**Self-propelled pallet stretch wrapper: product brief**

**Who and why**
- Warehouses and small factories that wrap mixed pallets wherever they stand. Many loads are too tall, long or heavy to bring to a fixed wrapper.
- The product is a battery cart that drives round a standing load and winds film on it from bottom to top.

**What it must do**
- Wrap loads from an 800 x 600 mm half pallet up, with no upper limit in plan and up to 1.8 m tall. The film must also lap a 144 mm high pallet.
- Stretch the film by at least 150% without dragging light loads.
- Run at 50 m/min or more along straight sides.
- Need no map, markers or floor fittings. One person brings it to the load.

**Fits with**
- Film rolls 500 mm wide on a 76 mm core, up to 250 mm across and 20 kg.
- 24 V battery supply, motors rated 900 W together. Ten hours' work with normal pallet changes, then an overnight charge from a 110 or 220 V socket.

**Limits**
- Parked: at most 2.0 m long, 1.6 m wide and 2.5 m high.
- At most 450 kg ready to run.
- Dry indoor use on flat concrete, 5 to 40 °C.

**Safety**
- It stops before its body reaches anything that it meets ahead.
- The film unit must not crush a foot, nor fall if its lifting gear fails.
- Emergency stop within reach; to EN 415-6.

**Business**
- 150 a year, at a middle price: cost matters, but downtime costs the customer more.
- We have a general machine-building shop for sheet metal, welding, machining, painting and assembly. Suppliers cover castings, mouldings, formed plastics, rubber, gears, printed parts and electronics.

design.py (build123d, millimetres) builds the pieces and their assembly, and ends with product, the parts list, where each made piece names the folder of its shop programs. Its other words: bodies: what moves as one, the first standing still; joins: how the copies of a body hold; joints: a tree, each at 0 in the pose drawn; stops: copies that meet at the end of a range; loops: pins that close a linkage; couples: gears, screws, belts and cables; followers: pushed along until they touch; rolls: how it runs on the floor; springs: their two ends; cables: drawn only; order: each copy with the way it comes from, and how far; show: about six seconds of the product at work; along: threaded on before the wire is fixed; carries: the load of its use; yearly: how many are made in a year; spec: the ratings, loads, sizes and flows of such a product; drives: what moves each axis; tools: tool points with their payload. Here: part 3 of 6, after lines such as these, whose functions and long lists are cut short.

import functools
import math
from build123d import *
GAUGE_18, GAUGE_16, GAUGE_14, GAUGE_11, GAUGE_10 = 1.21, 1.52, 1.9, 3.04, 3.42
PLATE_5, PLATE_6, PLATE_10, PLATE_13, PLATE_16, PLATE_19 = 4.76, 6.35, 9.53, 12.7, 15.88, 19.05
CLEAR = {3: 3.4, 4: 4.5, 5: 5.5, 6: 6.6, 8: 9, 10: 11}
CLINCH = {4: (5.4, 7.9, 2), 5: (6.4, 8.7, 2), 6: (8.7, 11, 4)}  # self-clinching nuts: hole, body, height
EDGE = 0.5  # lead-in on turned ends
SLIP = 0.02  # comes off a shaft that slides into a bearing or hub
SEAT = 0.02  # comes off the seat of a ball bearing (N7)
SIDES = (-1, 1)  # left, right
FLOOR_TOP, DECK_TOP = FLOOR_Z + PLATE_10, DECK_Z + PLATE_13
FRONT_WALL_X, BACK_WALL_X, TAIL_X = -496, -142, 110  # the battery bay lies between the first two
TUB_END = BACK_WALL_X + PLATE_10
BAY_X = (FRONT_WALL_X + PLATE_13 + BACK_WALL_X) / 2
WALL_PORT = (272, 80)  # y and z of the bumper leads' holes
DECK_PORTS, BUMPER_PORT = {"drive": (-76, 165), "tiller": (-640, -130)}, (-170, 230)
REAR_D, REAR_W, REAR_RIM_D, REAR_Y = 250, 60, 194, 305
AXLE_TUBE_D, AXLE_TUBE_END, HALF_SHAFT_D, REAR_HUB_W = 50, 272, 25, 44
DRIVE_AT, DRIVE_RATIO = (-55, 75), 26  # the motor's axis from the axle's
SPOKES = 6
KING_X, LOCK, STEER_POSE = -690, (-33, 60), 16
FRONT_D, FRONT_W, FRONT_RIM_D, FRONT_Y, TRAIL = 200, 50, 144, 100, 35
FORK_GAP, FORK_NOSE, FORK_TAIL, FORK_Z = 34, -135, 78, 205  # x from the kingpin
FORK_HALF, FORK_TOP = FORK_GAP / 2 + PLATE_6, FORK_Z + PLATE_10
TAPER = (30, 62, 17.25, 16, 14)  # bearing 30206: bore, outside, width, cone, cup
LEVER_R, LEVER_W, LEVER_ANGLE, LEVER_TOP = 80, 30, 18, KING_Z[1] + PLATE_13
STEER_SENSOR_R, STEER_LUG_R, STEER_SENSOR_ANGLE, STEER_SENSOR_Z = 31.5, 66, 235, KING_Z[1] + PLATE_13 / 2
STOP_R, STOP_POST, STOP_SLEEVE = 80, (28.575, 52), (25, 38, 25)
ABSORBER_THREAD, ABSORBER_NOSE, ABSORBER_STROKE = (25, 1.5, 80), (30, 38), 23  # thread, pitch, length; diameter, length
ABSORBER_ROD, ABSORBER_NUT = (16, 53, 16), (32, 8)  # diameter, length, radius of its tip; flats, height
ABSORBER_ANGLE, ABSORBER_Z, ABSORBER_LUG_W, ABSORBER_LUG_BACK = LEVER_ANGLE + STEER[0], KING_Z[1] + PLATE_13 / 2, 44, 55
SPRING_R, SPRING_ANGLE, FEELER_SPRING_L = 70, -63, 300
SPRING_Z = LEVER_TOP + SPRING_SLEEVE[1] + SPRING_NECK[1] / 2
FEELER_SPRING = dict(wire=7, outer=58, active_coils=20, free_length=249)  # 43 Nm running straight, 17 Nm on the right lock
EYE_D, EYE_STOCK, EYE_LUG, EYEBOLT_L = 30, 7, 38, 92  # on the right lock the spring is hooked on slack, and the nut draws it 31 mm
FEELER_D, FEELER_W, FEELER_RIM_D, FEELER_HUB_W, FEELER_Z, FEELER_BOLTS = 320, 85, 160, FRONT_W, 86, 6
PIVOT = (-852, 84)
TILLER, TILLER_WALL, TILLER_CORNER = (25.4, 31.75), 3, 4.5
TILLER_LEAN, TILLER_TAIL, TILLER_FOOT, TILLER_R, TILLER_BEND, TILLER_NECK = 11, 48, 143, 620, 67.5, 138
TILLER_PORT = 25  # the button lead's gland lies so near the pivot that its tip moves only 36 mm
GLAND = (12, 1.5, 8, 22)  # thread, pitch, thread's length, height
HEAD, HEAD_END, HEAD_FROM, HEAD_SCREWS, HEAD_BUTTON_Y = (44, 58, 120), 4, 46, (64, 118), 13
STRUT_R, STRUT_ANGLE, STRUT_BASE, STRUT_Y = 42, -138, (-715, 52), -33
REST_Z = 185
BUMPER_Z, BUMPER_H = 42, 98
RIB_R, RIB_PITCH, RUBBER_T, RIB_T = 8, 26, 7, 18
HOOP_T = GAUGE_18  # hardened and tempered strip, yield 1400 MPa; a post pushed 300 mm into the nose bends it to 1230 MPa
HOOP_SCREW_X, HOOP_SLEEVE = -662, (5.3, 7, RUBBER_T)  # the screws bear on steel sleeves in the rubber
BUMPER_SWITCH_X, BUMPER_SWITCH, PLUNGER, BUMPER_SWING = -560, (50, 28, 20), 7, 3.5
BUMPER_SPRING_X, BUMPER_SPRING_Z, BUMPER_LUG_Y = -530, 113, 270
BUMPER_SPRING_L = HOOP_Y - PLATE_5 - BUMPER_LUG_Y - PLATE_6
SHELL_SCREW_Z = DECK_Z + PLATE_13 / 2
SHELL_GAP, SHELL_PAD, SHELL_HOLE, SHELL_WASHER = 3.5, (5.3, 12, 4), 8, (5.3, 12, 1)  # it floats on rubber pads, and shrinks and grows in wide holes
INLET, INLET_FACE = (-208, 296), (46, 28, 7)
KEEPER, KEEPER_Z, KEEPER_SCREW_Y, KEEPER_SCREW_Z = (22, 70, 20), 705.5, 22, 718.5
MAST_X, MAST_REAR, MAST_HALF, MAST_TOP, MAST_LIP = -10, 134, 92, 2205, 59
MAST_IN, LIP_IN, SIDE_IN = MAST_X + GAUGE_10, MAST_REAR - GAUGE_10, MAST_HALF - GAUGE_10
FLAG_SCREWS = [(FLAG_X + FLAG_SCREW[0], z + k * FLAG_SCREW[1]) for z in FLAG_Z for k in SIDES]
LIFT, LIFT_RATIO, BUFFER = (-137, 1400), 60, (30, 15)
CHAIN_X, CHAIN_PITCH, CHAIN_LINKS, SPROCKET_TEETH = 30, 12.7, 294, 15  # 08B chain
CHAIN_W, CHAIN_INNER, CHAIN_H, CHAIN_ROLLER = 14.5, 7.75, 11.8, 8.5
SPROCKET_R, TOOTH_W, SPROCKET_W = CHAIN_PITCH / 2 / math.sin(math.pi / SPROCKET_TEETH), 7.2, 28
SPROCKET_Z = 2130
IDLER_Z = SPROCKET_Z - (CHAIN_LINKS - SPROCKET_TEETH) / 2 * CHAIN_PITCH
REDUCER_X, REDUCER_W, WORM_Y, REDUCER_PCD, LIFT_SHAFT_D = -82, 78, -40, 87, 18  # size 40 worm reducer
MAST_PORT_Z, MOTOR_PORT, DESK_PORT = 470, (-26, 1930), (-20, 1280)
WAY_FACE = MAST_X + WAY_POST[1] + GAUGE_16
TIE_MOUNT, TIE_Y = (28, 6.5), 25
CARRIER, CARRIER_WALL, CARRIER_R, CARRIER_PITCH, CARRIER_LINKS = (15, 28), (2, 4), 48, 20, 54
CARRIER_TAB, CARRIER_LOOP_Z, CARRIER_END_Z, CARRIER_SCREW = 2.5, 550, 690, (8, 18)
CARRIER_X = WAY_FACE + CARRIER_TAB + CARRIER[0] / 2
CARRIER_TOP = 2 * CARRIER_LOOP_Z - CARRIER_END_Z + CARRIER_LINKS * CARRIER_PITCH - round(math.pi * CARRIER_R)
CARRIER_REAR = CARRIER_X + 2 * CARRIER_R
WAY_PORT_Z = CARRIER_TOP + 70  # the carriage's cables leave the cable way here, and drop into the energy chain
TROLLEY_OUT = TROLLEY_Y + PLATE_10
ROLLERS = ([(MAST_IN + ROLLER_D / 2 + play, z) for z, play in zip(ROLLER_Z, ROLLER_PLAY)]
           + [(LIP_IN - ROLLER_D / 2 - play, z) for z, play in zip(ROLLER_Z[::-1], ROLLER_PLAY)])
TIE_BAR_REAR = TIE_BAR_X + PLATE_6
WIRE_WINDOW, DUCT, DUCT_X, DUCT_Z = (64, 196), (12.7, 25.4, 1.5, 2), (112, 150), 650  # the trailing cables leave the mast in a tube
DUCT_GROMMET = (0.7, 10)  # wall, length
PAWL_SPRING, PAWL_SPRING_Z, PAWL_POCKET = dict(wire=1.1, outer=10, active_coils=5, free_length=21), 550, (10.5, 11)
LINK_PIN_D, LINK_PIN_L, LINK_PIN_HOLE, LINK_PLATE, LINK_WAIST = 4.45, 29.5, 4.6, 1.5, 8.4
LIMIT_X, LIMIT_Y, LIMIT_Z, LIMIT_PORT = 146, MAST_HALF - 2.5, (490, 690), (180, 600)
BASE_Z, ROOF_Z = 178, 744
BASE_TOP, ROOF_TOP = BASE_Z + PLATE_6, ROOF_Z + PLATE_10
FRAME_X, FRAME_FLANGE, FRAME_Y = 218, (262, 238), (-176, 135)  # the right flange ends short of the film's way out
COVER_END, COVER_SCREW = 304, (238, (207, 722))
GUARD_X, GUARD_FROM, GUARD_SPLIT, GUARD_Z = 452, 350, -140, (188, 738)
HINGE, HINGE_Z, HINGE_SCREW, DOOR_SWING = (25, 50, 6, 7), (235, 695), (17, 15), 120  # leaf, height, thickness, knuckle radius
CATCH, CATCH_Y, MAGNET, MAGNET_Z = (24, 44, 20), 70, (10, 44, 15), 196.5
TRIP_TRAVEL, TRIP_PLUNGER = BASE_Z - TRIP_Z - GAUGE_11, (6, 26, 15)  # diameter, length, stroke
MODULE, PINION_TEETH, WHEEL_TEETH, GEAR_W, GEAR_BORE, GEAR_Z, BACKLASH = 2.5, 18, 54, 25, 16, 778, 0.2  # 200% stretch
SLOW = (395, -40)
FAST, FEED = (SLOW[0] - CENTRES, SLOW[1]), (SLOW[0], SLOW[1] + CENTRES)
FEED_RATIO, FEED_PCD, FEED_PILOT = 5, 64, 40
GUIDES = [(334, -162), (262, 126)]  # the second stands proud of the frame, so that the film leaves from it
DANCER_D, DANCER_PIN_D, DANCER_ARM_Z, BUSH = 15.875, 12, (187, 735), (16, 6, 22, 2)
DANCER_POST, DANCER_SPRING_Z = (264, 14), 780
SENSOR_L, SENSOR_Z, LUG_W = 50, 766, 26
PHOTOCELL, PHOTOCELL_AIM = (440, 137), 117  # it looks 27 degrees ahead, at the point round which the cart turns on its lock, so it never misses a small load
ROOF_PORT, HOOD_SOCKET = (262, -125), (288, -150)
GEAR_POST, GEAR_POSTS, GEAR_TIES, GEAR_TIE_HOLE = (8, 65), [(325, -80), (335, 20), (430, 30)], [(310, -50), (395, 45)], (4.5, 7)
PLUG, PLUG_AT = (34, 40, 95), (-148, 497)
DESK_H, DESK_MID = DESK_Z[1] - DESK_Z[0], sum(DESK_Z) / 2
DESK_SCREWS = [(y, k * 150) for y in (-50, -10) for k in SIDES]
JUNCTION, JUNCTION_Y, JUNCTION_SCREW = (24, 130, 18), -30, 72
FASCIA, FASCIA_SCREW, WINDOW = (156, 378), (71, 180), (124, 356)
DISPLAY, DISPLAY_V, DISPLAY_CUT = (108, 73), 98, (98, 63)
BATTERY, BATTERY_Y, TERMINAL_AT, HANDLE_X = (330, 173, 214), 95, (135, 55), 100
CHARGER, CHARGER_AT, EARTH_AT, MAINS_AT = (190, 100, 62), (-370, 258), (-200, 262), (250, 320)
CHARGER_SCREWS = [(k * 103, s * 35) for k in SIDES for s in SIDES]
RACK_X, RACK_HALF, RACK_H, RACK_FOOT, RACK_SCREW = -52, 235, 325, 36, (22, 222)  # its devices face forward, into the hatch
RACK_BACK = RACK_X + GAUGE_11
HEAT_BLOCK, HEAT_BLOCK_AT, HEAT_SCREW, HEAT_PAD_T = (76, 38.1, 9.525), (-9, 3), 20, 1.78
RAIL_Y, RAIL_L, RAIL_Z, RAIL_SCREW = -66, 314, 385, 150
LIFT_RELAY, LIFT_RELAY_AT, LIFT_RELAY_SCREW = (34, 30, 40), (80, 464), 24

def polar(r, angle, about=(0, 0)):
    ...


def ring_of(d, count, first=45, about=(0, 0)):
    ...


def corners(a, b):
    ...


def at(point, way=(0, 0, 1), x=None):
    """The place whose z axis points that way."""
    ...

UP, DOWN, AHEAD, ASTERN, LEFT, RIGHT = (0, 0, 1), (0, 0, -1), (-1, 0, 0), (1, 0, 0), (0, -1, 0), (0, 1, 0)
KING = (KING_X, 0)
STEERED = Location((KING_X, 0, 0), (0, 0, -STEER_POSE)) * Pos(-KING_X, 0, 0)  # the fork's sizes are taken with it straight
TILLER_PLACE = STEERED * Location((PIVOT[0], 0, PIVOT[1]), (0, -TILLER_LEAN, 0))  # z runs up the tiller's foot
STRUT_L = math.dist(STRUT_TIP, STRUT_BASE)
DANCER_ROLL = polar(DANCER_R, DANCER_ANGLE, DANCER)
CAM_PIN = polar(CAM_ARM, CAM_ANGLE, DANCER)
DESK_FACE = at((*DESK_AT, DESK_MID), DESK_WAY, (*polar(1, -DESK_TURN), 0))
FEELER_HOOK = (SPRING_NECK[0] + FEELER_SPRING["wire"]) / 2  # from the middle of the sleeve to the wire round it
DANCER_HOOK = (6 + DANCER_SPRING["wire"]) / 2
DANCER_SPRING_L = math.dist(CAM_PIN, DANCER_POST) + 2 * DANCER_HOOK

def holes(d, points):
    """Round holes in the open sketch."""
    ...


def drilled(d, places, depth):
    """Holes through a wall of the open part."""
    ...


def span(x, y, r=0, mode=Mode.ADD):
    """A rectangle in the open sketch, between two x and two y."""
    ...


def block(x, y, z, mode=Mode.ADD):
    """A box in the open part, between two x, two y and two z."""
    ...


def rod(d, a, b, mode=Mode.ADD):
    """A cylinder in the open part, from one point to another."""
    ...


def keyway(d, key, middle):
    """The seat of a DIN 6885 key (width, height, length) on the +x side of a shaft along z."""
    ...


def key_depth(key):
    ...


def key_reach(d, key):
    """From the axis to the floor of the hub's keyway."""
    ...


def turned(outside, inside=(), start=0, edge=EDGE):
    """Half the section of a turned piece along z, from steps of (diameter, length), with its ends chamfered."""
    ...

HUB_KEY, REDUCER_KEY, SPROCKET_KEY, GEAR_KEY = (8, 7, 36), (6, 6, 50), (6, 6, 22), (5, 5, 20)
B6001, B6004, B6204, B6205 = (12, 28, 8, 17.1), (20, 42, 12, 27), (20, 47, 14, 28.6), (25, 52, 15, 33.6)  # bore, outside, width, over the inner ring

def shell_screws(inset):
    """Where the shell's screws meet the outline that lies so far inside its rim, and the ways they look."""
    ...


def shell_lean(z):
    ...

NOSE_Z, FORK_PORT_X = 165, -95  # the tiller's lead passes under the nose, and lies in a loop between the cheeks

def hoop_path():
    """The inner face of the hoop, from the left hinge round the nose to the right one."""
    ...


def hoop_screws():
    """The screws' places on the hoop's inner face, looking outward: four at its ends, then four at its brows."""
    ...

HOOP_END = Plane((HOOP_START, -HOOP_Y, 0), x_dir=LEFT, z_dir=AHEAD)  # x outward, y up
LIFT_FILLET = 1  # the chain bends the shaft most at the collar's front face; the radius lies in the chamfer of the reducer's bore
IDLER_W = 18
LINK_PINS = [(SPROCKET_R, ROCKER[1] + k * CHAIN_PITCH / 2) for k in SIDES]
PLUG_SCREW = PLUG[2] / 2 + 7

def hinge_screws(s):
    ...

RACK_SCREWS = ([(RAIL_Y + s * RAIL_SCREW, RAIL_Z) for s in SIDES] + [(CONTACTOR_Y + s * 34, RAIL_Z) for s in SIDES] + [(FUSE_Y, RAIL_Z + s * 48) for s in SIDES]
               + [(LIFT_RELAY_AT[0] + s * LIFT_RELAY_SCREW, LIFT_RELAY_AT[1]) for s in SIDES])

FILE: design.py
# ================================================================ standard parts
HEADS = {"ISO4762": {4: (7, 4, 3), 5: (8.5, 5, 4), 6: (10, 6, 5), 8: (13, 8, 6), 10: (16, 10, 8)},  # across, high, key
         "ISO7380": {3: (5.7, 1.65, 2), 4: (7.6, 2.2, 2.5), 5: (9.5, 2.75, 3), 6: (10.5, 3.3, 4), 10: (17.5, 5.5, 6)},
         "ISO4017": {5: (8, 3.5, 0), 8: (13, 5.3, 0), 10: (16, 6.4, 0), 12: (18, 7.5, 0)},
         "ISO4014": {10: (16, 6.4, 0)},
         "ISO10642": {6: (13.44, 3.72, 4), 8: (17.92, 4.96, 5)},
         "ISO4026": {6: (6, 0, 3)}}
NUTS = {"ISO4032 M6": (6, 10, 5.2, 0), "ISO4032 M8": (8, 13, 6.8, 0), "ISO4032 M10": (10, 16, 8.4, 0),
        "ISO7040 M5": (5, 8, 4.7, 1.5), "ISO7040 M8": (8, 13, 6.8, 2.4), "ISO7040 M10": (10, 16, 8.4, 3),
        "ISO4035 M10": (10, 16, 5, 0), "ISO4035 M12x1": (12, 18, 6, 0), "ISO4035 M20x1.5": (20, 30, 10, 0)}  # thread, flats, high, insert


def hexagon(flats, high):
    with BuildPart() as part:
        with BuildSketch():
            RegularPolygon(flats / 2, 6, major_radius=False)
        extrude(amount=high)
        revolve(turned([(flats * 1.16, high)], edge=0.08 * flats), Axis.Z, mode=Mode.INTERSECT)
    return part.part


@functools.cache
def make_screw(name):
    kind, size = name.split(" M")
    d, length = map(int, size.split("x"))
    across, high, key = HEADS[kind][d]
    r, top = across / 2, 0 if kind == "ISO10642" else high
    head = {"ISO4762": [(d / 2, 0), (r, 0), (r, 0.9 * high), (r - 0.1 * high, high), (0, high)],
            "ISO7380": [(d / 2, 0), (r, 0), (r, 0.15 * high), (0.9 * r, 0.4 * high), (0.68 * r, 0.75 * high), (0.42 * r, high), (0, high)],
            "ISO10642": [(d / 2, -high), (r, 0), (0, 0)]}.get(kind, [(d / 2, 0), (0, 0)])
    with BuildPart() as part:
        with BuildSketch(Plane.XZ):
            Polygon((0, -length), (d / 2 - 0.5, -length), (d / 2, 0.5 - length), *head, align=None)
        revolve(axis=Axis.Z)
        if key:
            with BuildSketch(Plane.XY.offset(top)):
                RegularPolygon(key / 2, 6, major_radius=False)
            extrude(amount=-0.45 * d, mode=Mode.SUBTRACT)
        else:
            add(hexagon(across, high))
    return part.part


@functools.cache
def make_nut(name):
    d, flats, high, insert = NUTS[name]
    with BuildPart() as part:
        add(hexagon(flats, high))
        if insert:
            with Locations((0, 0, high)):
                Cone(0.47 * flats, 0.4 * flats, insert, align=(Align.CENTER, Align.CENTER, Align.MIN))
        Hole(d / 2)
    return part.part


@functools.cache
def make_ring(bore, outside, width, edge=0):
    with BuildPart() as part:
        revolve(turned([(outside, width)], [(bore, width)], edge=edge), Axis.Z)
    return part.part


@functools.cache
def make_clinch_nut(m):
    hole, body, high = CLINCH[m]
    with BuildPart() as part:
        revolve(turned([(hole, 0.9), (body, high)], [(m, high + 0.9)], -0.9, 0), Axis.Z)
    return part.part


def make_inner_ring(bearing):
    return make_ring(bearing[0], bearing[3], bearing[2], 0.3)


def make_outer_ring(bearing):
    return make_ring(bearing[3] + 0.6, bearing[1], bearing[2], 0.3)


def make_e_clip(groove, outside, t):
    with BuildPart() as part:
        with BuildSketch():
            Circle(outside / 2)
            holes(groove, [(0, 0)])
            span((0, outside), (-0.42 * groove, 0.42 * groove), mode=Mode.SUBTRACT)
        extrude(amount=t)
    return part.part


def make_key(d, key):
    """It lies as in its shaft, with the middle of its length at z = 0."""
    with BuildPart() as part:
        with BuildSketch(Plane.YZ.offset(d / 2 - key_depth(key))):
            SlotOverall(key[2], key[0], rotation=90)
        extrude(amount=key[1])
    return part.part


def make_pin(d, length, start=0):
    with BuildPart() as part:
        revolve(turned([(d, length)], start=start), Axis.Z)
    return part.part


def make_shoulder_screw(d, length):
    """ISO 7379, with its shoulder's end on z = 0."""
    stub, head, key = {8: ((6, 11), (13, 5.5), 4), 12: ((10, 16), (18, 9), 6)}[d]
    with BuildPart() as part:
        revolve(turned([stub, (d, length), head], start=-stub[1]), Axis.Z)
        with BuildSketch(Plane.XY.offset(length + head[1])):
            RegularPolygon(key / 2, 6, major_radius=False)
        extrude(amount=-0.75 * key, mode=Mode.SUBTRACT)
    return part.part


def make_eyebolt():
    with BuildPart() as part:
        with Locations(Rot(90, 0, 0)):
            Torus((EYE_D - EYE_STOCK) / 2, EYE_STOCK / 2)
        rod(10, (0, 0, 4 - EYE_D / 2), (0, 0, -EYEBOLT_L))
    return part.part


def make_buffer():
    with BuildPart() as part:
        revolve(turned([(8, 10), BUFFER], start=-10, edge=1), Axis.Z)
    return part.part


REST_X = PIVOT[0] + (TILLER[0] / 2 + 12) / math.cos(math.radians(TILLER_LEAN)) - (REST_Z - PIVOT[1]) * math.tan(math.radians(TILLER_LEAN))


def make_tiller_rest():
    with BuildPart() as part:
        with BuildSketch(Plane.XZ):
            with BuildLine():
                Polyline((0, 12), (0, -34), (4, -34), (4, -12), (12, -12), (12, 0))
                RadiusArc((12, 0), (0, 12), -12)
            make_face()
        revolve(axis=Axis.Z)
    return part.part


def make_bush():
    with BuildPart() as part:
        revolve(turned([(BUSH[0] + 0.04, BUSH[1]), BUSH[2:]], [(DANCER_PIN_D, BUSH[1] + BUSH[3])], -BUSH[1], 0.3), Axis.Z)
    return part.part


def make_taper_cone():
    with BuildPart() as part:
        with BuildSketch(Plane.XZ):
            Polygon((TAPER[0] / 2 + 1, 0), (22, 0), (22, 2), (27.8, 3.25), (24.6, TAPER[3]), (TAPER[0] / 2, TAPER[3]), (TAPER[0] / 2, 1), align=None)
        revolve(axis=Axis.Z)
    return part.part


def make_taper_cup():
    front = TAPER[2] - TAPER[4]
    with BuildPart() as part:
        with BuildSketch(Plane.XZ):
            Polygon((27.84, front), (TAPER[1] / 2, front), (TAPER[1] / 2, TAPER[2] - 1), (TAPER[1] / 2 - 1, TAPER[2]), (24.33, TAPER[2]), align=None)
        revolve(axis=Axis.Z)
    return part.part


# ================================================================ bought wheels
def make_tyre(d, w, rim):
    with BuildPart() as part:
        with BuildSketch(Plane.XZ) as section:
            span((rim / 2, d / 2), (-w / 2, w / 2))
            fillet(section.vertices().group_by(Axis.X)[-1], 7)
        revolve(axis=Axis.Z)
    return part.part


def spoked(rim, w, hub_w, bore):
    """A cast centre: rim, web and hub, with six wedge-shaped spokes raised on each side."""
    with BuildPart() as part:
        revolve(turned([(rim, w)], [(rim - 14, w)], -w / 2, 1), Axis.Z)
        Cylinder(rim / 2 - 5, 6)
        with BuildSketch():
            for a in range(0, 360, 360 // SPOKES):
                Polygon(polar(26, a - 14), polar(rim / 2 - 4, a - 19), polar(rim / 2 - 4, a + 19), polar(26, a + 14), align=None)
        extrude(amount=hub_w / 2 - 5, both=True)
        with BuildSketch():
            for a in range(0, 360, 360 // SPOKES):
                Polygon(polar(38, a - 6), polar(rim / 2 - 12, a - 13), polar(rim / 2 - 12, a + 13), polar(38, a + 6), align=None)
        extrude(amount=hub_w / 2 - 9, both=True, mode=Mode.SUBTRACT)
        Cylinder(31, hub_w)
        Hole(bore / 2)
    return part.part


def make_rear_rim():
    centre = spoked(REAR_RIM_D, REAR_W, REAR_HUB_W, HALF_SHAFT_D)
    with BuildPart() as part:
        add(centre)
        block((0, key_reach(HALF_SHAFT_D, HUB_KEY)), (-HUB_KEY[0] / 2, HUB_KEY[0] / 2), (-REAR_W, REAR_W), Mode.SUBTRACT)
    return part.part


def bearing_seats(w):
    for s in SIDES:
        rod(B6204[1] - SEAT, (0, 0, s * w / 2), (0, 0, s * (w / 2 - B6204[2])), Mode.SUBTRACT)

def make_front_rim():
    centre = spoked(FRONT_RIM_D, FRONT_W, FRONT_W, 40)
    with BuildPart() as part:
        add(centre)
        bearing_seats(FRONT_W)
    return part.part


def make_feeler_tyre():
    r, bead, half = FEELER_D / 2, FEELER_RIM_D / 2, FEELER_W / 2
    with BuildPart() as part:
        with BuildSketch(Plane.XZ) as section:
            Polygon((bead, -27), (bead + 22, -half), (r, -half), (r, half), (bead + 22, half), (bead, 27), align=None)
            fillet(section.vertices().group_by(Axis.X)[-1], 30)
            fillet(section.vertices().group_by(Axis.X)[1], 25)
            span((bead + 8, r - 16), (-24, 24), 20, Mode.SUBTRACT)
        revolve(axis=Axis.Z)
        for z in (-9, 9):
            revolve(turned([(FEELER_D + 2, 4)], [(FEELER_D - 8, 4)], z - 2, 0), Axis.Z, mode=Mode.SUBTRACT)
        with PolarLocations(r - 4, 36):
            with Locations((0, 0, -32), (0, 0, 32)):
                Box(16, 7, 30, mode=Mode.SUBTRACT)
    return part.part


def make_feeler_rim():
    bead = FEELER_RIM_D / 2
    with BuildPart() as part:
        with BuildSketch(Plane.XZ):
            upper = [(bead, 27), (bead, 31), (bead - 4, 31), (bead - 12, 4), (28, 4), (28, FEELER_HUB_W / 2), (20, FEELER_HUB_W / 2)]
            Polygon(*upper, *[(r, -z) for r, z in upper[::-1]], align=None)
        revolve(axis=Axis.Z)
        bearing_seats(FEELER_HUB_W)
        with BuildSketch():
            with PolarLocations(48, FEELER_BOLTS):
                RegularPolygon(6.5, 6, major_radius=False)
        extrude(amount=10, both=True)
        rod(8, (*polar(56, 180 / FEELER_BOLTS), 2), (*polar(50, 180 / FEELER_BOLTS), 28))  # valve
    return part.part


# ================================================================ bought drives
def make_transaxle_case():
    x, z = DRIVE_AT
    with BuildPart() as part:
        with BuildSketch(Plane.XZ):
            Circle(78)
            with Locations(DRIVE_AT):
                Circle(57)
        extrude(amount=30, both=True)
        rod(110, (x, 30, z), (x, 45, z))
        rod(84, (0, -60, 0), (0, 44, 0))
        rod(AXLE_TUBE_D, (0, -AXLE_TUBE_END, 0), (0, AXLE_TUBE_END, 0))
        rod(30, (-75, 0, 0), (TUB_END, 0, 0))
        rod(144, (0, -24, 0), (0, 24, 0), Mode.SUBTRACT)
        rod(48, (x, -24, z), (x, 24, z), Mode.SUBTRACT)
        rod(15.1, (x, 0, z), (x, 45, z), Mode.SUBTRACT)
        rod(30.1, (0, -AXLE_TUBE_END, 0), (0, AXLE_TUBE_END, 0), Mode.SUBTRACT)
        rod(10, (TUB_END, 0, 0), (TUB_END + 24, 0, 0), Mode.SUBTRACT)
    return part.part


HUB_IN, HUB_OUT = REAR_Y - REAR_HUB_W / 2, REAR_Y + REAR_HUB_W / 2


def make_half_shaft():
    with BuildPart() as part:
        revolve(turned([(140, 23.4), (30, HUB_IN - 23.9), (HALF_SHAFT_D, REAR_HUB_W - 0.5)], start=0.5), Axis.Z)
        rod(110, (0, 0, 0), (0, 0, 14), Mode.SUBTRACT)
        rod(10, (0, 0, HUB_OUT - 26), (0, 0, HUB_OUT), Mode.SUBTRACT)
        keyway(HALF_SHAFT_D, HUB_KEY, REAR_Y)
    return part.part


def make_drive_rotor():
    with BuildPart() as part:
        revolve(turned([(44, 47.8), (15, 46.1), (70, 90), (15, 5), (36, 20), (15, 25), (70, 6)], start=-23.9), Axis.Z)
    return part.part


def make_drive_stator():
    with BuildPart() as part:
        revolve(turned([(110, 155)], [(15.1, 10), (94, 12), (72, 96), (94, 29), (15.1, 8)], 45), Axis.Z)
    return part.part


def make_drive_brake():
    with BuildPart() as part:
        revolve(turned([(100, 36)], [(15.1, 9.9), (72, 6.2), (20, 19.9)], 200), Axis.Z)
        block((45, 140), (-8, 8), (212, 218))  # release lever
    return part.part


REDUCER_FRONT = REDUCER_X - REDUCER_W / 2
MOTOR_TOP, LIFT_MOTOR, MOTOR_FLANGE, MOTOR_BOLT, END_CAP = -68, (96, 170), (102, 102, 14), 40, 45
LIFT_BRAKE = (86, 36)
REDUCER_SIDE = -66


def make_reducer_case():
    x = REDUCER_X
    with BuildPart() as part:
        with BuildSketch(Plane.YZ.offset(x)):
            span((-71, 50), (-50, 50), 5)
        extrude(amount=35.5, both=True)
        with BuildSketch(Plane.YZ.offset(x)):
            span((-72, 51), (-51, 51))
            Circle(44, mode=Mode.SUBTRACT)
            span((REDUCER_SIDE, -14), (-51, 51), mode=Mode.SUBTRACT)
        extrude(amount=26, both=True, mode=Mode.SUBTRACT)
        rod(62, (x + 35, 0, 0), (MAST_X, 0, 0))
        with BuildSketch(Plane.YZ.offset(MAST_X)):
            RectangleRounded(92, 92, 14)
            holes(8, ring_of(REDUCER_PCD, 4))
        extrude(amount=-12)
        rod(60, (x, WORM_Y, -48), (x, WORM_Y, MOTOR_TOP))
        with BuildSketch(Plane.XY.offset(MOTOR_TOP)):
            with Locations((x, WORM_Y)):
                RectangleRounded(*MOTOR_FLANGE)
            holes(6, [(x + u, WORM_Y + v) for u, v in corners(MOTOR_BOLT, MOTOR_BOLT)])
        extrude(amount=12)
        with BuildSketch(Plane.XZ.offset(71)):  # the four feet on its side
            with Locations(*[(x + u, z) for u, z in corners(27, 35)]):
                RectangleRounded(17, 20, 4)
        extrude(amount=-8)
        drilled(6.6, [at((x + u, -71, z), LEFT) for u, z in corners(27, 35)], 7)
        rod(62, (x - 14, 0, 0), (x + 14, 0, 0), Mode.SUBTRACT)
        rod(30.1, (x - 40, 0, 0), (MAST_X, 0, 0), Mode.SUBTRACT)
        rod(18.1, (x, WORM_Y, MOTOR_TOP), (x, WORM_Y, 40), Mode.SUBTRACT)
        for y, z in [(y, z) for y in (-55, 35) for z in (-35, 35)]:
            rod(6.6, (x - 40, y, z), (x - 26, y, z), Mode.SUBTRACT)
    return part.part


def make_reducer_cover():
    with BuildPart() as part:
        with BuildSketch():
            Circle(33)
            with PolarLocations(36, 6):
                Circle(7)
                Circle(3, mode=Mode.SUBTRACT)
            holes(30.1, [(0, 0)])
        extrude(amount=3)
    return part.part


def make_reducer_plate():
    """The rating plate, with its two rivets."""
    with BuildPart() as part:
        with BuildSketch():
            RectangleRounded(32, 26, 2)
        extrude(amount=0.8)
        for s in SIDES:
            rod(3, (s * 13, 0, 0), (s * 13, 0, 1.6))
    return part.part


def make_reducer_plug():
    return hexagon(12, 6)


def make_worm_wheel():
    hub = (REDUCER_W - 27.8) / 2
    with BuildPart() as part:
        revolve(turned([(30, hub), (60, 27.8), (30, hub)], [(LIFT_SHAFT_D, REDUCER_W)], -REDUCER_W / 2, LIFT_FILLET), Axis.Z)
        block((0, key_reach(LIFT_SHAFT_D, REDUCER_KEY)), (-3, 3), (-REDUCER_W, REDUCER_W), Mode.SUBTRACT)
    return part.part


def make_lift_stator():
    d, length = LIFT_MOTOR
    with BuildPart() as part:
        revolve(turned([(d, END_CAP), (d - 2, 1.2), (d, length - END_CAP - 1.2)], [(12.1, 8), (84, 36), (62, 100), (84, 16), (18.1, 10)], -length, 2), Axis.Z)
        with BuildSketch():
            RectangleRounded(*MOTOR_FLANGE)
            holes(18.1, [(0, 0)])
            holes(CLEAR[6], corners(MOTOR_BOLT, MOTOR_BOLT))
        extrude(amount=-8)
        for s in SIDES:
            rod(26, (0, s * 44, 26 - length), (0, s * 54, 26 - length))  # brush caps
            block((-13, 13), (s * 52, s * 54), (25 - length, 27 - length), Mode.SUBTRACT)
    return part.part


def make_lift_rotor():
    with BuildPart() as part:
        revolve(turned([(60, 6), (12, 39.9), (30, 22), (12, 8), (60, 96), (18, 26 - MOTOR_TOP + 39.9)], start=8.1 - LIFT_MOTOR[1] - LIFT_BRAKE[1]), Axis.Z)
    return part.part


def make_lift_brake():
    """It closes on the disc at the rotor's lower end."""
    with BuildPart() as part:
        revolve(turned([LIFT_BRAKE], [(0, 8), (62, 6.2), (12.1, 21.8)], -LIFT_MOTOR[1] - LIFT_BRAKE[1]), Axis.Z)
    return part.part


def sprocket_outline():
    seat = CHAIN_ROLLER / 2 + 0.05
    with BuildSketch() as outline:
        Circle(SPROCKET_R + 2.5)
        with PolarLocations(SPROCKET_R, SPROCKET_TEETH):
            Circle(seat, mode=Mode.SUBTRACT)
            Polygon((-1.5, -4), (4, -6), (4, 6), (-1.5, 4), align=None, mode=Mode.SUBTRACT)
    return outline.sketch


def make_sprocket():
    with BuildPart() as part:
        extrude(sprocket_outline(), TOOTH_W / 2, both=True)
        rod(45, (0, 0, 0), (0, 0, TOOTH_W / 2 - SPROCKET_W))
        Hole(LIFT_SHAFT_D / 2)
        block((0, key_reach(LIFT_SHAFT_D, SPROCKET_KEY)), (-3, 3), (-SPROCKET_W, SPROCKET_W), Mode.SUBTRACT)
    return part.part


def make_idler():
    with BuildPart() as part:
        extrude(sprocket_outline(), TOOTH_W / 2, both=True)
        Cylinder(22, IDLER_W - 4)
        Hole(13.1)
    return part.part


def make_chain():
    """Side plates and rollers, round both sprockets; the upper one lies at the origin."""
    drop, step = SPROCKET_Z - IDLER_Z, 360 / SPROCKET_TEETH
    half = [polar(SPROCKET_R, k * step) for k in range(SPROCKET_TEETH // 2 + 1)]
    half += [(-SPROCKET_R, -(k + 0.5) * CHAIN_PITCH) for k in range(CHAIN_LINKS // 2 - len(half))]
    with BuildPart() as part:
        with BuildSketch():
            with Locations((0, -drop / 2)):
                SlotCenterToCenter(drop, 2 * SPROCKET_R + CHAIN_H, rotation=90)
                SlotCenterToCenter(drop, 2 * SPROCKET_R - CHAIN_H, rotation=90, mode=Mode.SUBTRACT)
        extrude(amount=CHAIN_W / 2, both=True)
        block((-60, 60), (60, -drop - 60), (-CHAIN_INNER / 2, CHAIN_INNER / 2), Mode.SUBTRACT)
        with Locations(*half, *[(-x, -drop - y) for x, y in half]):
            Cylinder(CHAIN_ROLLER / 2, CHAIN_INNER)
        drilled(LINK_PIN_HOLE, [Pos(y, z - SPROCKET_Z) for y, z in LINK_PINS], CHAIN_W)  # its two end bushes
    return part.part


def make_chain_link():
    """The plate with its two riveted pins."""
    with BuildPart() as part:
        with BuildSketch():
            SlotCenterToCenter(CHAIN_PITCH, CHAIN_H, rotation=90)
            holes(CHAIN_H, [(s * (LINK_WAIST + CHAIN_H) / 2, 0) for s in SIDES])
        extrude(amount=LINK_PLATE)
        for k in SIDES:
            rod(LINK_PIN_D, (0, k * CHAIN_PITCH / 2, 0), (0, k * CHAIN_PITCH / 2, -LINK_PIN_L))
        chamfer(part.edges().group_by(Axis.Z)[0], EDGE)
    return part.part


def make_energy_chain():
    """Two bands of side plates with a pair of cross bars to each link, and the tab that holds it to the cable way."""
    (high, wide), (bar, band) = CARRIER, CARRIER_WALL
    with BuildLine(Plane.XZ) as path:
        Line((CARRIER_X, CARRIER_TOP), (CARRIER_X, CARRIER_LOOP_Z))
        JernArc((CARRIER_X, CARRIER_LOOP_Z), (0, -1), CARRIER_R, 180)
        Line((CARRIER_REAR, CARRIER_LOOP_Z), (CARRIER_REAR, CARRIER_END_Z))
    way = path.wire()
    links = [at(way @ u, way % u, RIGHT) for u in ((k + 0.5) / CARRIER_LINKS for k in range(CARRIER_LINKS))]
    with BuildPart() as part:
        for s in SIDES:
            with BuildSketch(Plane.XY.offset(CARRIER_TOP)) as section:
                span((CARRIER_X - high / 2, CARRIER_X + high / 2), (s * (wide / 2 - band), s * wide / 2))
            sweep(section.sketch, way)
        with Locations(*[link * Pos(0, k * (high - bar - 0.6) / 2) for link in links for k in SIDES]):
            Box(wide - band, bar, 8)
        block((WAY_FACE, CARRIER_X - high / 2), (-wide / 2, wide / 2), (CARRIER_TOP - 16, CARRIER_TOP + CARRIER_SCREW[1] + 8))
        drilled(CLEAR[4], [at((WAY_FACE, s * CARRIER_SCREW[0], CARRIER_TOP + CARRIER_SCREW[1]), ASTERN) for s in SIDES], high)
    return part.part


def make_energy_chain_end():
    """The bracket whose cheeks hold the last link."""
    high, wide = CARRIER
    with BuildPart() as part:
        block((TIE_BAR_REAR, TIE_BAR_REAR + 2), (-wide / 2 - 2, wide / 2 + 2), (-15, CARRIER_SCREW[1] + 8))
        for s in SIDES:
            block((TIE_BAR_REAR, CARRIER_REAR + high / 2), (s * (wide / 2 + 0.04), s * (wide / 2 + 2)), (-15, 0))
        drilled(CLEAR[4], [at((TIE_BAR_REAR, s * CARRIER_SCREW[0], CARRIER_SCREW[1]), ASTERN) for s in SIDES], 3)
    return part.part


def make_feed_gearhead():
    with BuildPart() as part:
        revolve(turned([(80, 70), (FEED_PILOT, 3)], [(14.1, 10), (60.4, 35.1), (20.1, 27.9)], -70), Axis.Z)
        drilled(6, [at((*p, 0)) for p in ring_of(FEED_PCD, 4)], 14)
    return part.part


def make_feed_output():
    seat = GEAR_Z - ROOF_Z
    with BuildPart() as part:
        revolve(turned([(60, 15), (20, 25 + seat), (GEAR_BORE - SLIP, GEAR_W - 0.5)], start=-40), Axis.Z)
        rod(6, (0, 0, seat + 6), (0, 0, seat + GEAR_W), Mode.SUBTRACT)
        keyway(GEAR_BORE, GEAR_KEY, seat + GEAR_W / 2)
    return part.part


def make_feed_stator():
    with BuildPart() as part:
        revolve(turned([(80, 150)], [(10.1, 8), (70, 30), (52, 90), (70, 14), (14.1, 8)], -220, 2), Axis.Z)
    return part.part


def make_feed_rotor():
    with BuildPart() as part:
        revolve(turned([(10, 4.1), (26, 22), (10, 8), (50, 86), (14, 55.4)], start=-216), Axis.Z)
    return part.part


def strut_eye(inner, outer):
    """An eye on the y axis of the open part, between two distances from the steering's middle."""
    rod(14, (0, -inner - STRUT_Y - 0.1, 0), (0, -outer - STRUT_Y + 0.1, 0))
    drilled(8.1, [at((0, 0, 0), RIGHT)], 30)


def make_strut_tube():
    with BuildPart() as part:
        rod(8, (0, 0, 5), (0, 0, 12))
        revolve(turned([(15, 80)], start=12, edge=1), Axis.Z)
        rod(6.1, (0, 0, 22), (0, 0, 92), Mode.SUBTRACT)
        strut_eye(FORK_HALF, FORK_HALF + 16)
    return part.part


def make_strut_rod():
    with BuildPart() as part:
        rod(6, (0, 0, -5), (0, 0, 60 - STRUT_L))
        strut_eye(TILLER[1] / 2, TILLER[1] / 2 + 25)
    return part.part


# ================================================================ bought fittings
def make_bumper_rubber():
    path, screws = hoop_path(), hoop_screws()
    with BuildPart() as part:
        with BuildSketch(HOOP_END):
            span((HOOP_T, HOOP_T + RUBBER_T), (0, BUMPER_H))
            for z in (BUMPER_H / 2 + (k - 1.5) * RIB_PITCH for k in range(4)):
                span((HOOP_T + 1, HOOP_T + RIB_T - RIB_R), (z - RIB_R, z + RIB_R))
                with Locations((HOOP_T + RIB_T - RIB_R, z)):
                    Circle(RIB_R)
        sweep(path=path)
        drilled(HOOP_SLEEVE[1], screws, RIB_T)
    return part.part


def make_grommet(hole, length, drawn_out=0):
    """A push-in bush whose collar lies on z = 0."""
    with BuildPart() as part:
        for d, z, mode in ((hole + 4, 1.5, Mode.ADD), (hole + 0.4, -length, Mode.ADD), (hole - 3, 1.5, Mode.SUBTRACT), (hole - 3, -length, Mode.SUBTRACT)):
            with BuildSketch():
                SlotCenterToCenter(drawn_out, d) if drawn_out else Circle(d / 2)
            extrude(amount=z, mode=mode)
    return part.part


def make_duct_grommet():
    """It lines one mouth of the cable duct; its collar lies on z = 0."""
    (wide, high, wall, r), (lining, length) = DUCT, DUCT_GROMMET
    with BuildPart() as part:
        for less, z, mode in ((0, 1.5, Mode.ADD), (wall - 0.1, -length, Mode.ADD), (wall + lining, 1.5, Mode.SUBTRACT), (wall + lining, -length, Mode.SUBTRACT)):
            with BuildSketch():
                RectangleRounded(wide - 2 * less, high - 2 * less, max(r - less, 0.5))
            extrude(amount=z, mode=mode)
    return part.part


def make_gland():
    d, _, stub, high = GLAND
    with BuildPart() as part:
        with BuildSketch(Plane.XZ):
            Polygon((0, -stub), (d / 2, -stub), (d / 2, 5.5), (8.4, 5.5), (8.4, 16), (8, 17), (d / 2, high), (0, high), align=None)
        revolve(axis=Axis.Z)
        with BuildSketch():
            RegularPolygon(7.5, 6, major_radius=False)
        extrude(amount=3.5)
        Hole(3.3)
    return part.part


def make_absorber_body():
    """The face of its nose, on z = 0, is the fixed stop."""
    (d, _, length), (rod_d, rod_l, _) = ABSORBER_THREAD, ABSORBER_ROD
    with BuildPart() as part:
        revolve(turned([(d, length), ABSORBER_NOSE], start=-length - ABSORBER_NOSE[1], edge=1), Axis.Z)
        Hole(rod_d / 2 + 0.05, rod_l + 0.5)
    return part.part


def make_absorber_rod():
    """Drawn right out; its own spring brings it back."""
    d, length, tip_r = ABSORBER_ROD
    rim = ABSORBER_STROKE - tip_r + math.sqrt(tip_r ** 2 - d ** 2 / 4)
    with BuildPart() as part:
        with BuildSketch(Plane.XZ):
            with BuildLine():
                Polyline((0, ABSORBER_STROKE), (0, ABSORBER_STROKE - length), (d / 2, ABSORBER_STROKE - length), (d / 2, rim))
                RadiusArc((d / 2, rim), (0, ABSORBER_STROKE), -tip_r)
            make_face()
        revolve(axis=Axis.Z)
    return part.part


def make_absorber_nut():
    with BuildPart() as part:
        add(hexagon(*ABSORBER_NUT))
        Hole(ABSORBER_THREAD[0] / 2)
    return part.part


def make_tie_mount():
    side, high = TIE_MOUNT
    with BuildPart() as part:
        with BuildSketch():
            RectangleRounded(side, side, 2)
        extrude(amount=2)
        block((-6, 6), (-6, 6), (0, high))
        block((-7, 7), (-2.5, 2.5), (2, 4), Mode.SUBTRACT)
    return part.part


def make_trip_switch():
    with BuildPart() as part:
        revolve(turned([(12, SENSOR_L)]), Axis.Z)
        rod(TRIP_PLUNGER[0] + 0.1, (0, 0, 0), (0, 0, sum(TRIP_PLUNGER[1:]) - TRIP_TRAVEL + 0.04), Mode.SUBTRACT)
    return part.part


def make_bumper_switch():
    long, wide, high = BUMPER_SWITCH
    with BuildPart() as part:
        with BuildSketch():
            RectangleRounded(long, wide, 3)
        extrude(amount=high)
        drilled(4, [at((k * 17, 0, 0), DOWN) for k in SIDES], 12)
        rod(8.1, (0, -6, high / 2), (0, wide, high / 2), Mode.SUBTRACT)
    return part.part


def make_switch_plunger():
    _, wide, high = BUMPER_SWITCH
    with BuildPart() as part:
        rod(8, (0, 0, high / 2), (0, wide / 2 + PLUNGER, high / 2))
        fillet(part.edges().group_by(Axis.Y)[-1], 3)
    return part.part


def hinge_leaf(s, zones):
    leaf, high, t, r = HINGE
    block((-r, t - r), (s * (r + 0.5), s * (leaf + 2)), (-high / 2, high / 2))
    for z in zones:
        rod(2 * r, (0, 0, z[0]), (0, 0, z[1]))
        block((-r, t - r), (0, s * (r + 1)), z)
    drilled(CLEAR[4], [at((-r, s * HINGE_SCREW[0], k * HINGE_SCREW[1]), ASTERN) for k in SIDES], t + 1)


def make_fixed_leaf():
    high, face = HINGE[1], HINGE[2] - HINGE[3]
    zones = [(s * (high / 4 + 0.1), s * high / 2) for s in SIDES]
    stop = [polar(y, 90 - DOOR_SWING, polar(face, -DOOR_SWING)) for y in (5, 12)]
    with BuildPart() as part:
        hinge_leaf(-1, zones)
        rod(6, (0, 0, -high / 2), (0, 0, high / 2))
        for z in zones:
            with BuildSketch(Plane.XY.offset(min(z))):
                Polygon((face - 1, -4), (face - 1, -12), stop[1], stop[0], align=None)
            extrude(amount=abs(z[1] - z[0]))
    return part.part


def make_moving_leaf():
    with BuildPart() as part:
        hinge_leaf(1, [(-HINGE[1] / 4, HINGE[1] / 4)])
        Hole(3.05)
    return part.part


def make_door_catch():
    with BuildPart() as part:
        with BuildSketch():
            RectangleRounded(*CATCH[:2], 2)
            holes(CLEAR[4], [(0, s * 14) for s in SIDES])
        extrude(amount=CATCH[2])
    return part.part


def make_door_magnet():
    with BuildPart() as part:
        with BuildSketch(Plane.YZ):
            RectangleRounded(*MAGNET[1:], 2)
            holes(4, [(s * 14, 0) for s in SIDES])
        extrude(amount=MAGNET[0])
    return part.part


def make_socket():
    with BuildPart() as part:
        with BuildSketch():
            RectangleRounded(PLUG[1] - 14, 2 * PLUG_SCREW + 12, 4)
            holes(4, [(0, k * PLUG_SCREW) for k in SIDES])
        extrude(amount=6)
        with BuildSketch():
            RectangleRounded(*PLUG[1:], 5)
        extrude(amount=12)
    return part.part


def make_plug():
    with BuildPart() as part:
        with BuildSketch(Plane.XY.offset(12)):
            RectangleRounded(*PLUG[1:], 5)
        extrude(amount=PLUG[0])
        chamfer(part.edges().group_by(Axis.Z)[-1], 3)
        rod(22, (0, PLUG[2] / 2 - 1, 30), (0, PLUG[2] / 2 + 18, 30))
    return part.part


def make_gear_post():
    with BuildPart() as part:
        add(hexagon(*GEAR_POST))
        rod(5, (0, 0, 0), (0, 0, -8))
        drilled(5, [Pos(0, 0, GEAR_POST[1])], 12)
    return part.part


def make_hood_socket():
    with BuildPart() as part:
        revolve(turned([(12, PLATE_10), (12, 14)], start=-PLATE_10), Axis.Z)
        add(hexagon(17, 4))
    return part.part


def make_hood_plug():
    with BuildPart() as part:
        revolve(turned([(15, 14), (13, 20), (8, 8)], [(12, 9), (0, 33)], 5, 0), Axis.Z)
    return part.part


def make_control(bezel, cap):
    """A 22 mm control with its threaded barrel behind the panel; bezel and cap are (diameter, height)."""
    with BuildPart() as part:
        revolve(turned([(20, 24), (22, 16), bezel, cap], start=-40, edge=1.5), Axis.Z)
    return part.part


def make_stop_button():
    with BuildPart() as part:
        revolve(turned([(20, 24), (22, 16), (29, 8), (22, 8), (38, 12)], start=-40, edge=3), Axis.Z)
    return part.part


def make_power_switch():
    with BuildPart() as part:
        revolve(turned([(20, 24), (22, 16)], start=-40), Axis.Z)
        with BuildSketch():
            SlotOverall(52, 30)
        extrude(amount=6)
        with BuildSketch():
            RectangleRounded(22, 16, 3)
        extrude(amount=11)
    return part.part


def make_inlet():
    wide, high, proud = INLET_FACE
    with BuildPart() as part:
        revolve(turned([(20, 24), (22, 16)], start=-40), Axis.Z)
        with BuildSketch():
            RectangleRounded(wide, high, 3)
        extrude(amount=proud - 3)
        with BuildSketch():
            RectangleRounded(wide - 12, high - 4, 3)  # its cap
        extrude(amount=proud)
    return part.part


def make_mains_plug():
    """IEC 60320 C13, as it stands out of the charger."""
    with BuildPart() as part:
        with BuildSketch():
            RectangleRounded(24, 16, 3)
        extrude(amount=22)
        rod(11, (0, 0, 0), (0, 0, 32))
    return part.part


def make_tiller_button():
    with BuildPart() as part:
        revolve(turned([(16, 20), (19, 3), (13, 4)], start=-20), Axis.Z)
        for s in SIDES:
            with BuildSketch(Plane.XZ):
                Polygon(*[(s * x, -HEAD_END - z) for x, z in ((7, 0), (8.7, 0), (7, 6))][::s], align=None)
            extrude(amount=1.5, both=True)
    return part.part


def make_display():
    with BuildPart() as part:
        with BuildSketch():
            RectangleRounded(*DISPLAY, 3)
        extrude(amount=5)
        with BuildSketch():
            Rectangle(DISPLAY_CUT[0] - 0.04, DISPLAY_CUT[1] - 0.04)
        extrude(amount=-32)
        block((-44, 44), (-24, 24), (3, 4.2), Mode.SUBTRACT)
        block((-43, 43), (-23, 23), (3, 5), Mode.SUBTRACT)
        for s in SIDES:
            with BuildSketch(Plane.XZ):
                Polygon(*[(s * (DISPLAY_CUT[0] / 2 + x), -GAUGE_14 - z) for x, z in ((-1, 0), (0.6, 0), (-1, 6))][::s], align=None)
            extrude(amount=8, both=True)
    return part.part


def make_screen():
    with BuildPart() as part:
        block((-44, 44), (-24, 24), (3, 4.2))
    return part.part


def make_beacon_base():
    with BuildPart() as part:
        revolve(turned([(22, 16), (62, 14), (56, 10)], start=-16, edge=1), Axis.Z)
        with Locations((0, 0, 6)):
            with PolarLocations(32.5, 16):
                Cylinder(3.5, 12, mode=Mode.SUBTRACT)
    return part.part


def make_beacon_lens():
    with BuildPart() as part:
        revolve(turned([(66, 29)], start=14, edge=3), Axis.Z)
        rod(56, (0, 0, 14), (0, 0, 39), Mode.SUBTRACT)
    return part.part


def make_battery():
    with BuildPart() as part:
        with BuildSketch():
            RectangleRounded(*BATTERY[:2], 6)
        extrude(amount=BATTERY[2])
        for k in SIDES:
            x, y = k * TERMINAL_AT[0], TERMINAL_AT[1]
            rod(20, (x, y, BATTERY[2]), (x, y, BATTERY[2] + 6))
            rod(8, (x, y, BATTERY[2] - 10), (x, y, BATTERY[2] + 6), Mode.SUBTRACT)
            with BuildSketch(Plane.YZ.offset(k * HANDLE_X)) as handle:
                span((-60, 60), (BATTERY[2] - 12, BATTERY[2] + 36), 12)
                span((-52, 52), (BATTERY[2] - 4, BATTERY[2] + 28), 4, Mode.SUBTRACT)
            extrude(handle.sketch, 7, both=True)
    return part.part


def make_ring_lug():
    with BuildPart() as part:
        with BuildSketch():
            Circle(6)
            span((0, 12), (-2, 2))
            holes(6.4, [(0, 0)])
        extrude(amount=0.8)
        rod(4, (10, 0, 2), (18, 0, 2))
    return part.part


def make_charger():
    long, wide, high = CHARGER
    with BuildPart() as part:
        with BuildSketch():
            RectangleRounded(long + 32, wide, 4)
            holes(CLEAR[5], CHARGER_SCREWS)
        extrude(amount=3)
        block((-long / 2, long / 2), (-wide / 2, wide / 2), (0, high))
        with Locations((0, 0, high)):
            with GridLocations(1, 11, 1, 8):
                Box(long, 6, 16, mode=Mode.SUBTRACT)
    return part.part


def make_rail():
    """IEC 60715 top-hat rail, 35 x 7.5, along x."""
    with BuildPart() as part:
        with BuildSketch(Plane.YZ):
            half = [(13.5, 0), (13.5, 6.5), (17.5, 6.5), (17.5, 7.5), (12.5, 7.5), (12.5, 1)]
            Polygon(*half, *[(-y, z) for y, z in half[::-1]], align=None)
        extrude(amount=RAIL_L / 2, both=True)
        drilled(CLEAR[4], [at((s * RAIL_SCREW, 0, 0)) for s in SIDES], 2)
    return part.part


def make_rail_unit(wide, high, deep, ways):
    """A unit that clips on the rail, with a step for a row of terminals above and below."""
    with BuildPart() as part:
        block((-wide / 2, wide / 2), (-high / 2, high / 2), (4, deep))
        block((-wide, wide), (-17.5, 17.5), (6.5, 7.5), Mode.SUBTRACT)
        block((-wide, wide), (-16, 16), (0, 7), Mode.SUBTRACT)
        for s in SIDES:
            block((-wide, wide), (s * (high / 2 - 16), s * high), (deep - 18, deep), Mode.SUBTRACT)
        with Locations((0, 0, deep - 18)):
            with GridLocations(wide / ways, high - 16, ways, 2):
                Hole(2, 4)
    return part.part


def make_junction():
    wide, long, high = JUNCTION
    with BuildPart() as part:
        with BuildSketch():
            RectangleRounded(wide, long + 26, 3)
            holes(CLEAR[4], [(0, k * JUNCTION_SCREW) for k in SIDES])
        extrude(amount=4.2)
        block((-wide / 2, wide / 2), (-long / 2, long / 2), (0, high))
        with Locations((0, 0, high)):
            with GridLocations(wide / 2, long / 12, 2, 12):
                Hole(2, 4)
    return part.part


def make_contactor():
    with BuildPart() as part:
        with BuildSketch():
            RectangleRounded(82, 24, 5)
            holes(CLEAR[4], [(s * 34, 0) for s in SIDES])
        extrude(amount=3)
        block((-26, 26), (-32, 32), (0, 56))
        for s in SIDES:
            rod(8, (s * 14, 16, 56), (s * 14, 16, 70))
    return part.part


def make_lift_relay():
    wide, high, deep = LIFT_RELAY
    with BuildPart() as part:
        with BuildSketch():
            RectangleRounded(2 * LIFT_RELAY_SCREW + 12, 14, 4)
            holes(CLEAR[4], [(s * LIFT_RELAY_SCREW, 0) for s in SIDES])
        extrude(amount=3)
        block((-wide / 2, wide / 2), (-high / 2, high / 2), (0, deep))
    return part.part


def make_heat_pad():
    """Drawn free; the board squeezes it by a fifth."""
    with BuildPart() as part:
        block((-HEAT_BLOCK[0] / 2, HEAT_BLOCK[0] / 2), (-HEAT_BLOCK[1] / 2, HEAT_BLOCK[1] / 2), (0, HEAT_PAD_T))
    return part.part


def make_fuse():
    with BuildPart() as part:
        with BuildSketch():
            RectangleRounded(34, 110, 5)
            holes(CLEAR[4], [(0, s * 48) for s in SIDES])
        extrude(amount=3)
        block((-17, 17), (-41, 41), (0, 20))
        block((-11, 11), (-16, 16), (20, 30))
        for s in SIDES:
            rod(8, (0, s * 30, 20), (0, s * 30, 36))
    return part.part


# ================================================================ assembly
def along_y(x, y, z, s, x_dir=ASTERN):
    """A place on side s, so far from the middle, that looks outward."""
    return at((x, s * y, z), (0, s, 0), x_dir)


def along_x(x, y=0, z=SPROCKET_Z, way=ASTERN):
    return at((x, y, z), way, RIGHT)


def on_rack(y, z, proud=0):
    return at((RACK_X - proud, y, z), AHEAD, LEFT)


def standing(point, z, turn=0):
    return Location((*point, z), (0, 0, turn))


def hanging(point, z):
    return at((*point, z), DOWN, ASTERN)


def bought_screw(name):
    return make_screw(PIECES[name][1]["bought"])


def bought_nut(name):
    return make_nut(PIECES[name][1]["bought"])


GEARS = [(SLOW, 0), (FAST, 180 / PINION_TEETH), (FEED, 180 / PINION_TEETH)]  # where each stands, and how it is turned to mesh
IDLE_ROLLS = GUIDES + [DANCER_ROLL]
TROLLEY_PINS = [(x, z, s) for s in SIDES for x, z in ROLLERS]
FASCIA_FACE = DESK_FACE * Pos(0, 0, GAUGE_14)
SHELL_SCREW_PLACES = shell_screws(shell_lean(SHELL_SCREW_Z - SHELL_WASHER[1] / 2))
SPRING_HOOK, SPRING_WAY = polar(SPRING_R, LEVER_ANGLE, KING), (*polar(1, SPRING_ANGLE), 0)
SPRING_BACK, SPRING_ACROSS = tuple(-v for v in SPRING_WAY), (*polar(1, SPRING_ANGLE + 90), 0)
FEELER_SPRING_ENDS = [(*polar(k - FEELER_HOOK, SPRING_ANGLE, SPRING_HOOK), SPRING_Z) for k in (0, FEELER_SPRING_L)]
SPRING_EYE = polar(EYE_STOCK + FEELER_SPRING["wire"] / 2 - EYE_D / 2, SPRING_ANGLE, FEELER_SPRING_ENDS[1])
SPRING_LUG = polar(EYE_LUG, SPRING_ANGLE, SPRING_EYE)
DANCER_SPRING_WAY = (Vector(DANCER_POST) - Vector(CAM_PIN)).normalized()
DANCER_SPRING_ENDS = [Vector(*CAM_PIN, DANCER_SPRING_Z) + DANCER_SPRING_WAY * (k - DANCER_HOOK) for k in (0, DANCER_SPRING_L)]
STEER_SENSOR_WAY = (*polar(1, STEER_SENSOR_ANGLE), 0)
ABSORBER_WAY, ABSORBER_BACK = [(*polar(k, ABSORBER_ANGLE + 90), 0) for k in (1, -1)]
ABSORBER_FACE = polar(LEVER_W / 2, ABSORBER_ANGLE - 90, polar(STOP_R, ABSORBER_ANGLE, KING))
ABSORBER_PLACE = at((*ABSORBER_FACE, ABSORBER_Z), ABSORBER_WAY, (*polar(1, ABSORBER_ANGLE), 0))
BUMPER_SPRING_ENDS = [[(BUMPER_SPRING_X, s * (BUMPER_LUG_Y + PLATE_6 + k), BUMPER_SPRING_Z) for k in (0, BUMPER_SPRING_L)] for s in SIDES]
PAWL_SPRING_ENDS = [(CHAIN_X, TROLLEY_OUT + k, PAWL_SPRING_Z) for k in (0, PAWL_POCKET[1])]
TROLLEY_TIE, CHARGER_END = (66, 700), CHARGER_AT[0] + CHARGER[0] / 2
HINGE_AXIS = (GUARD_X + HINGE[3], GUARD_SPLIT)
PHOTOCELL_WAY = (*polar(1, PHOTOCELL_AIM), 0)
PHOTOCELL_PLACE = at((*PHOTOCELL, SENSOR_Z), PHOTOCELL_WAY)

GLANDS = [TILLER_PLACE * at((TILLER[0] / 2, 0, TILLER_PORT), ASTERN, UP), STEERED * hanging((KING_X + FORK_PORT_X, 0), FORK_Z)]
POLES = [(BAY_X + k * TERMINAL_AT[0], s * (BATTERY_Y - TERMINAL_AT[1])) for s in SIDES for k in SIDES]

GROMMET_SEATS = {  # the piece that each sits in, and its place
    "Small": [*[("Front wall-1", along_x(FRONT_WALL_X + PLATE_13, s * WALL_PORT[0], WALL_PORT[1])) for s in SIDES],
              ("Trolley side-1", along_y(LIMIT_PORT[0], TROLLEY_OUT, LIMIT_PORT[1], -1)),
              *[("Deck-1", standing((BUMPER_PORT[0], s * BUMPER_PORT[1]), DECK_TOP)) for s in SIDES]],
    "Large": [*[("Deck-1", standing(p, DECK_TOP)) for p in DECK_PORTS.values()],
              ("Mast-1", along_x(MAST_X, *MOTOR_PORT, AHEAD)), ("Carriage roof-1", standing(ROOF_PORT, ROOF_TOP))],
    "Desk": [("Desk back-1", along_x(MAST_X - GAUGE_14, *DESK_PORT, AHEAD))],
    "Mast": [("Mast-1", along_x(MAST_X, 0, MAST_PORT_Z, AHEAD)), ("Rack-1", on_rack(0, MAST_PORT_Z)), ("Cable way-1", at((WAY_FACE, 0, WAY_PORT_Z), ASTERN, UP))],
}

CLINCH_SEATS = {  # by thread: the sheet that each sits in, and its place on that sheet's far face
    4: [*[("Mast-1", along_x(MAST_IN, JUNCTION_Y, DESK_MID + k * JUNCTION_SCREW)) for k in SIDES],
        *[("Desk wrap-1", DESK_FACE * hanging(p, -GAUGE_14)) for p in corners(*FASCIA_SCREW)],
        *[("Rack-1", along_x(RACK_BACK, *p)) for p in RACK_SCREWS],
        *[("Guard post-1", place * hanging((0, 0), -GAUGE_11)) for place in hinge_screws(-1)],
        *[("Guard door-1", place * hanging((0, 0), -GAUGE_14)) for place in hinge_screws(1)]],
    5: [*[("Mast-1", along_x(MAST_IN, s * KEEPER_SCREW_Y, KEEPER_SCREW_Z)) for s in SIDES],
        *[("Mast-1", at((x, -SIDE_IN, z), RIGHT)) for x, z in FLAG_SCREWS],
        *[("Carriage frame-1", at((COVER_SCREW[0], FRAME_Y[0] + GAUGE_11, z), RIGHT)) for z in COVER_SCREW[1]]],
    6: [("Mast-1", along_x(MAST_IN, y, DESK_MID + z)) for y, z in DESK_SCREWS],
}

GREY, RED, ZINC = "#5b6472 paint", "#df1c20 paint", "zinc steel"
S235, S355, FREE = "mild steel S235", "structural steel S355", "free-cutting steel 11SMnPb30"
STAINLESS, POM = "stainless steel 304", "acetal (POM)"


def made(count, material, finish, **more):
    return count, dict(material=material, finish=finish, **more)


def standard(count, name):
    return count, dict(bought=name, **({} if name.startswith("BEARING") else {"finish": ZINC}))


def unit(count, name, finish, material, grams, **more):
    return count, dict(bought=name, finish=finish, material=material, grams=grams, **more)


def thread(d, pitch, a, b, male=False):
    return {"male": male, "d": d, "pitch": pitch, "from": list(a), "to": list(b)}


def lug_thread(height):
    return thread(12, 1, (-PLATE_6 / 2, 0, height), (PLATE_6 / 2, 0, height))


def control(count, name, finish):
    return unit(count, name, finish, "PA6", 45, threads=[thread(22, 1, (0, 0, 0), (0, 0, -16), True)])


def m12_sensor(count, name):
    return unit(count, name, "nickel", "brass C360", 35, threads=[thread(12, 1, (0, 0, 0), (0, 0, -SENSOR_L), True)])


TRANSAXLE = "transaxle: 24 V 400 W 3000 rpm motor, gearbox 26:1 with differential, spring-applied brake 8 Nm"
LIFT_GEARMOTOR = "24 V 250 W 1800 rpm motor with size 40 worm reducer 60:1, 36 Nm, output flange and spring-applied brake 2 Nm"
FEED_GEARMOTOR = "24 V 250 W 1800 rpm motor with planetary gearbox 5:1"
REAR_WHEEL, FRONT_WHEEL = "drive wheel 250 x 60, rubber on aluminium, keyed", "wheel 200 x 50, rubber on aluminium"
FEELER_WHEEL = "pneumatic wheel 320 x 85 on a bolted steel rim"
ABSORBER = "self-compensating shock absorber M25 x 1.5, 23 stroke, 210 J, with side-load nose and fixed stop"
STRUT, TAPER_BEARING = "gas spring 15/6, 40 stroke, 300 N", "tapered roller bearing 30206 with Nilos ring"
IDLER, DOOR_HINGE = "idler sprocket 08B 15 teeth with ball bearing, bore 16", "polyamide hinge 50 x 54 with 120 degree stop"
CONNECTOR, HOOD_CONNECTOR = "keyed and latched connector, size 16B, 6 poles 40 A and 36 poles 10 A", "keyed M12 connector, 5 poles, 4 A"
FILM_ROLL = "stretch film roll 500 mm on a 76 mm core"
HMI = "text display 24 V 3 W with panel clips"
LIMIT_SWITCH = "limit switch with sprung plunger, normally closed, 24 V 3 A"
TRIP_SWITCH = "M12 limit switch with sprung plunger, opens at 1.5 of 15 mm, normally closed, 24 V 3 A"
ANALOGUE_SENSOR, POTENTIOMETER = "analogue inductive sensor M12, 0 to 6 mm, 24 V", "potentiometer 10 k with 22 mm knob"
BATTERY_CHARGER = "battery charger 110/220 V to 24 V 15 A with mains fuse, thermal cut-out, interlock contact and locking IEC C13 plug"

PIECES = {
    # chassis
    "Floor": made(1, S235, GREY, threads=[thread(8, 1.25, (BAY_X, 0, PLATE_10), (BAY_X, 0, 0))]),
    "Front wall": made(1, S235, GREY), "Back wall": made(1, S235, GREY),
    "Corner post": made(4, S235, GREY), "Axle cheek": made(2, S235, GREY), "Tail wall": made(1, S235, GREY), "Tail foot": made(2, S235, GREY),
    "Beam": made(1, S235, GREY), "Beam cap": made(2, S235, GREY), "Left bumper box": made(1, S235, GREY),
    "Right bumper box": made(1, S235, GREY), "Box top": made(2, S235, GREY), "Deck": made(1, S235, GREY),
    "Stop post": made(1, S355, GREY), "Spring lug": made(1, S235, GREY), "Bumper lug": made(2, S235, GREY),
    "Absorber lug": made(1, S235, GREY, threads=[thread(*ABSORBER_THREAD[:2], *[(k * PLATE_16 / 2, 0, ABSORBER_Z - DECK_TOP) for k in SIDES])]),
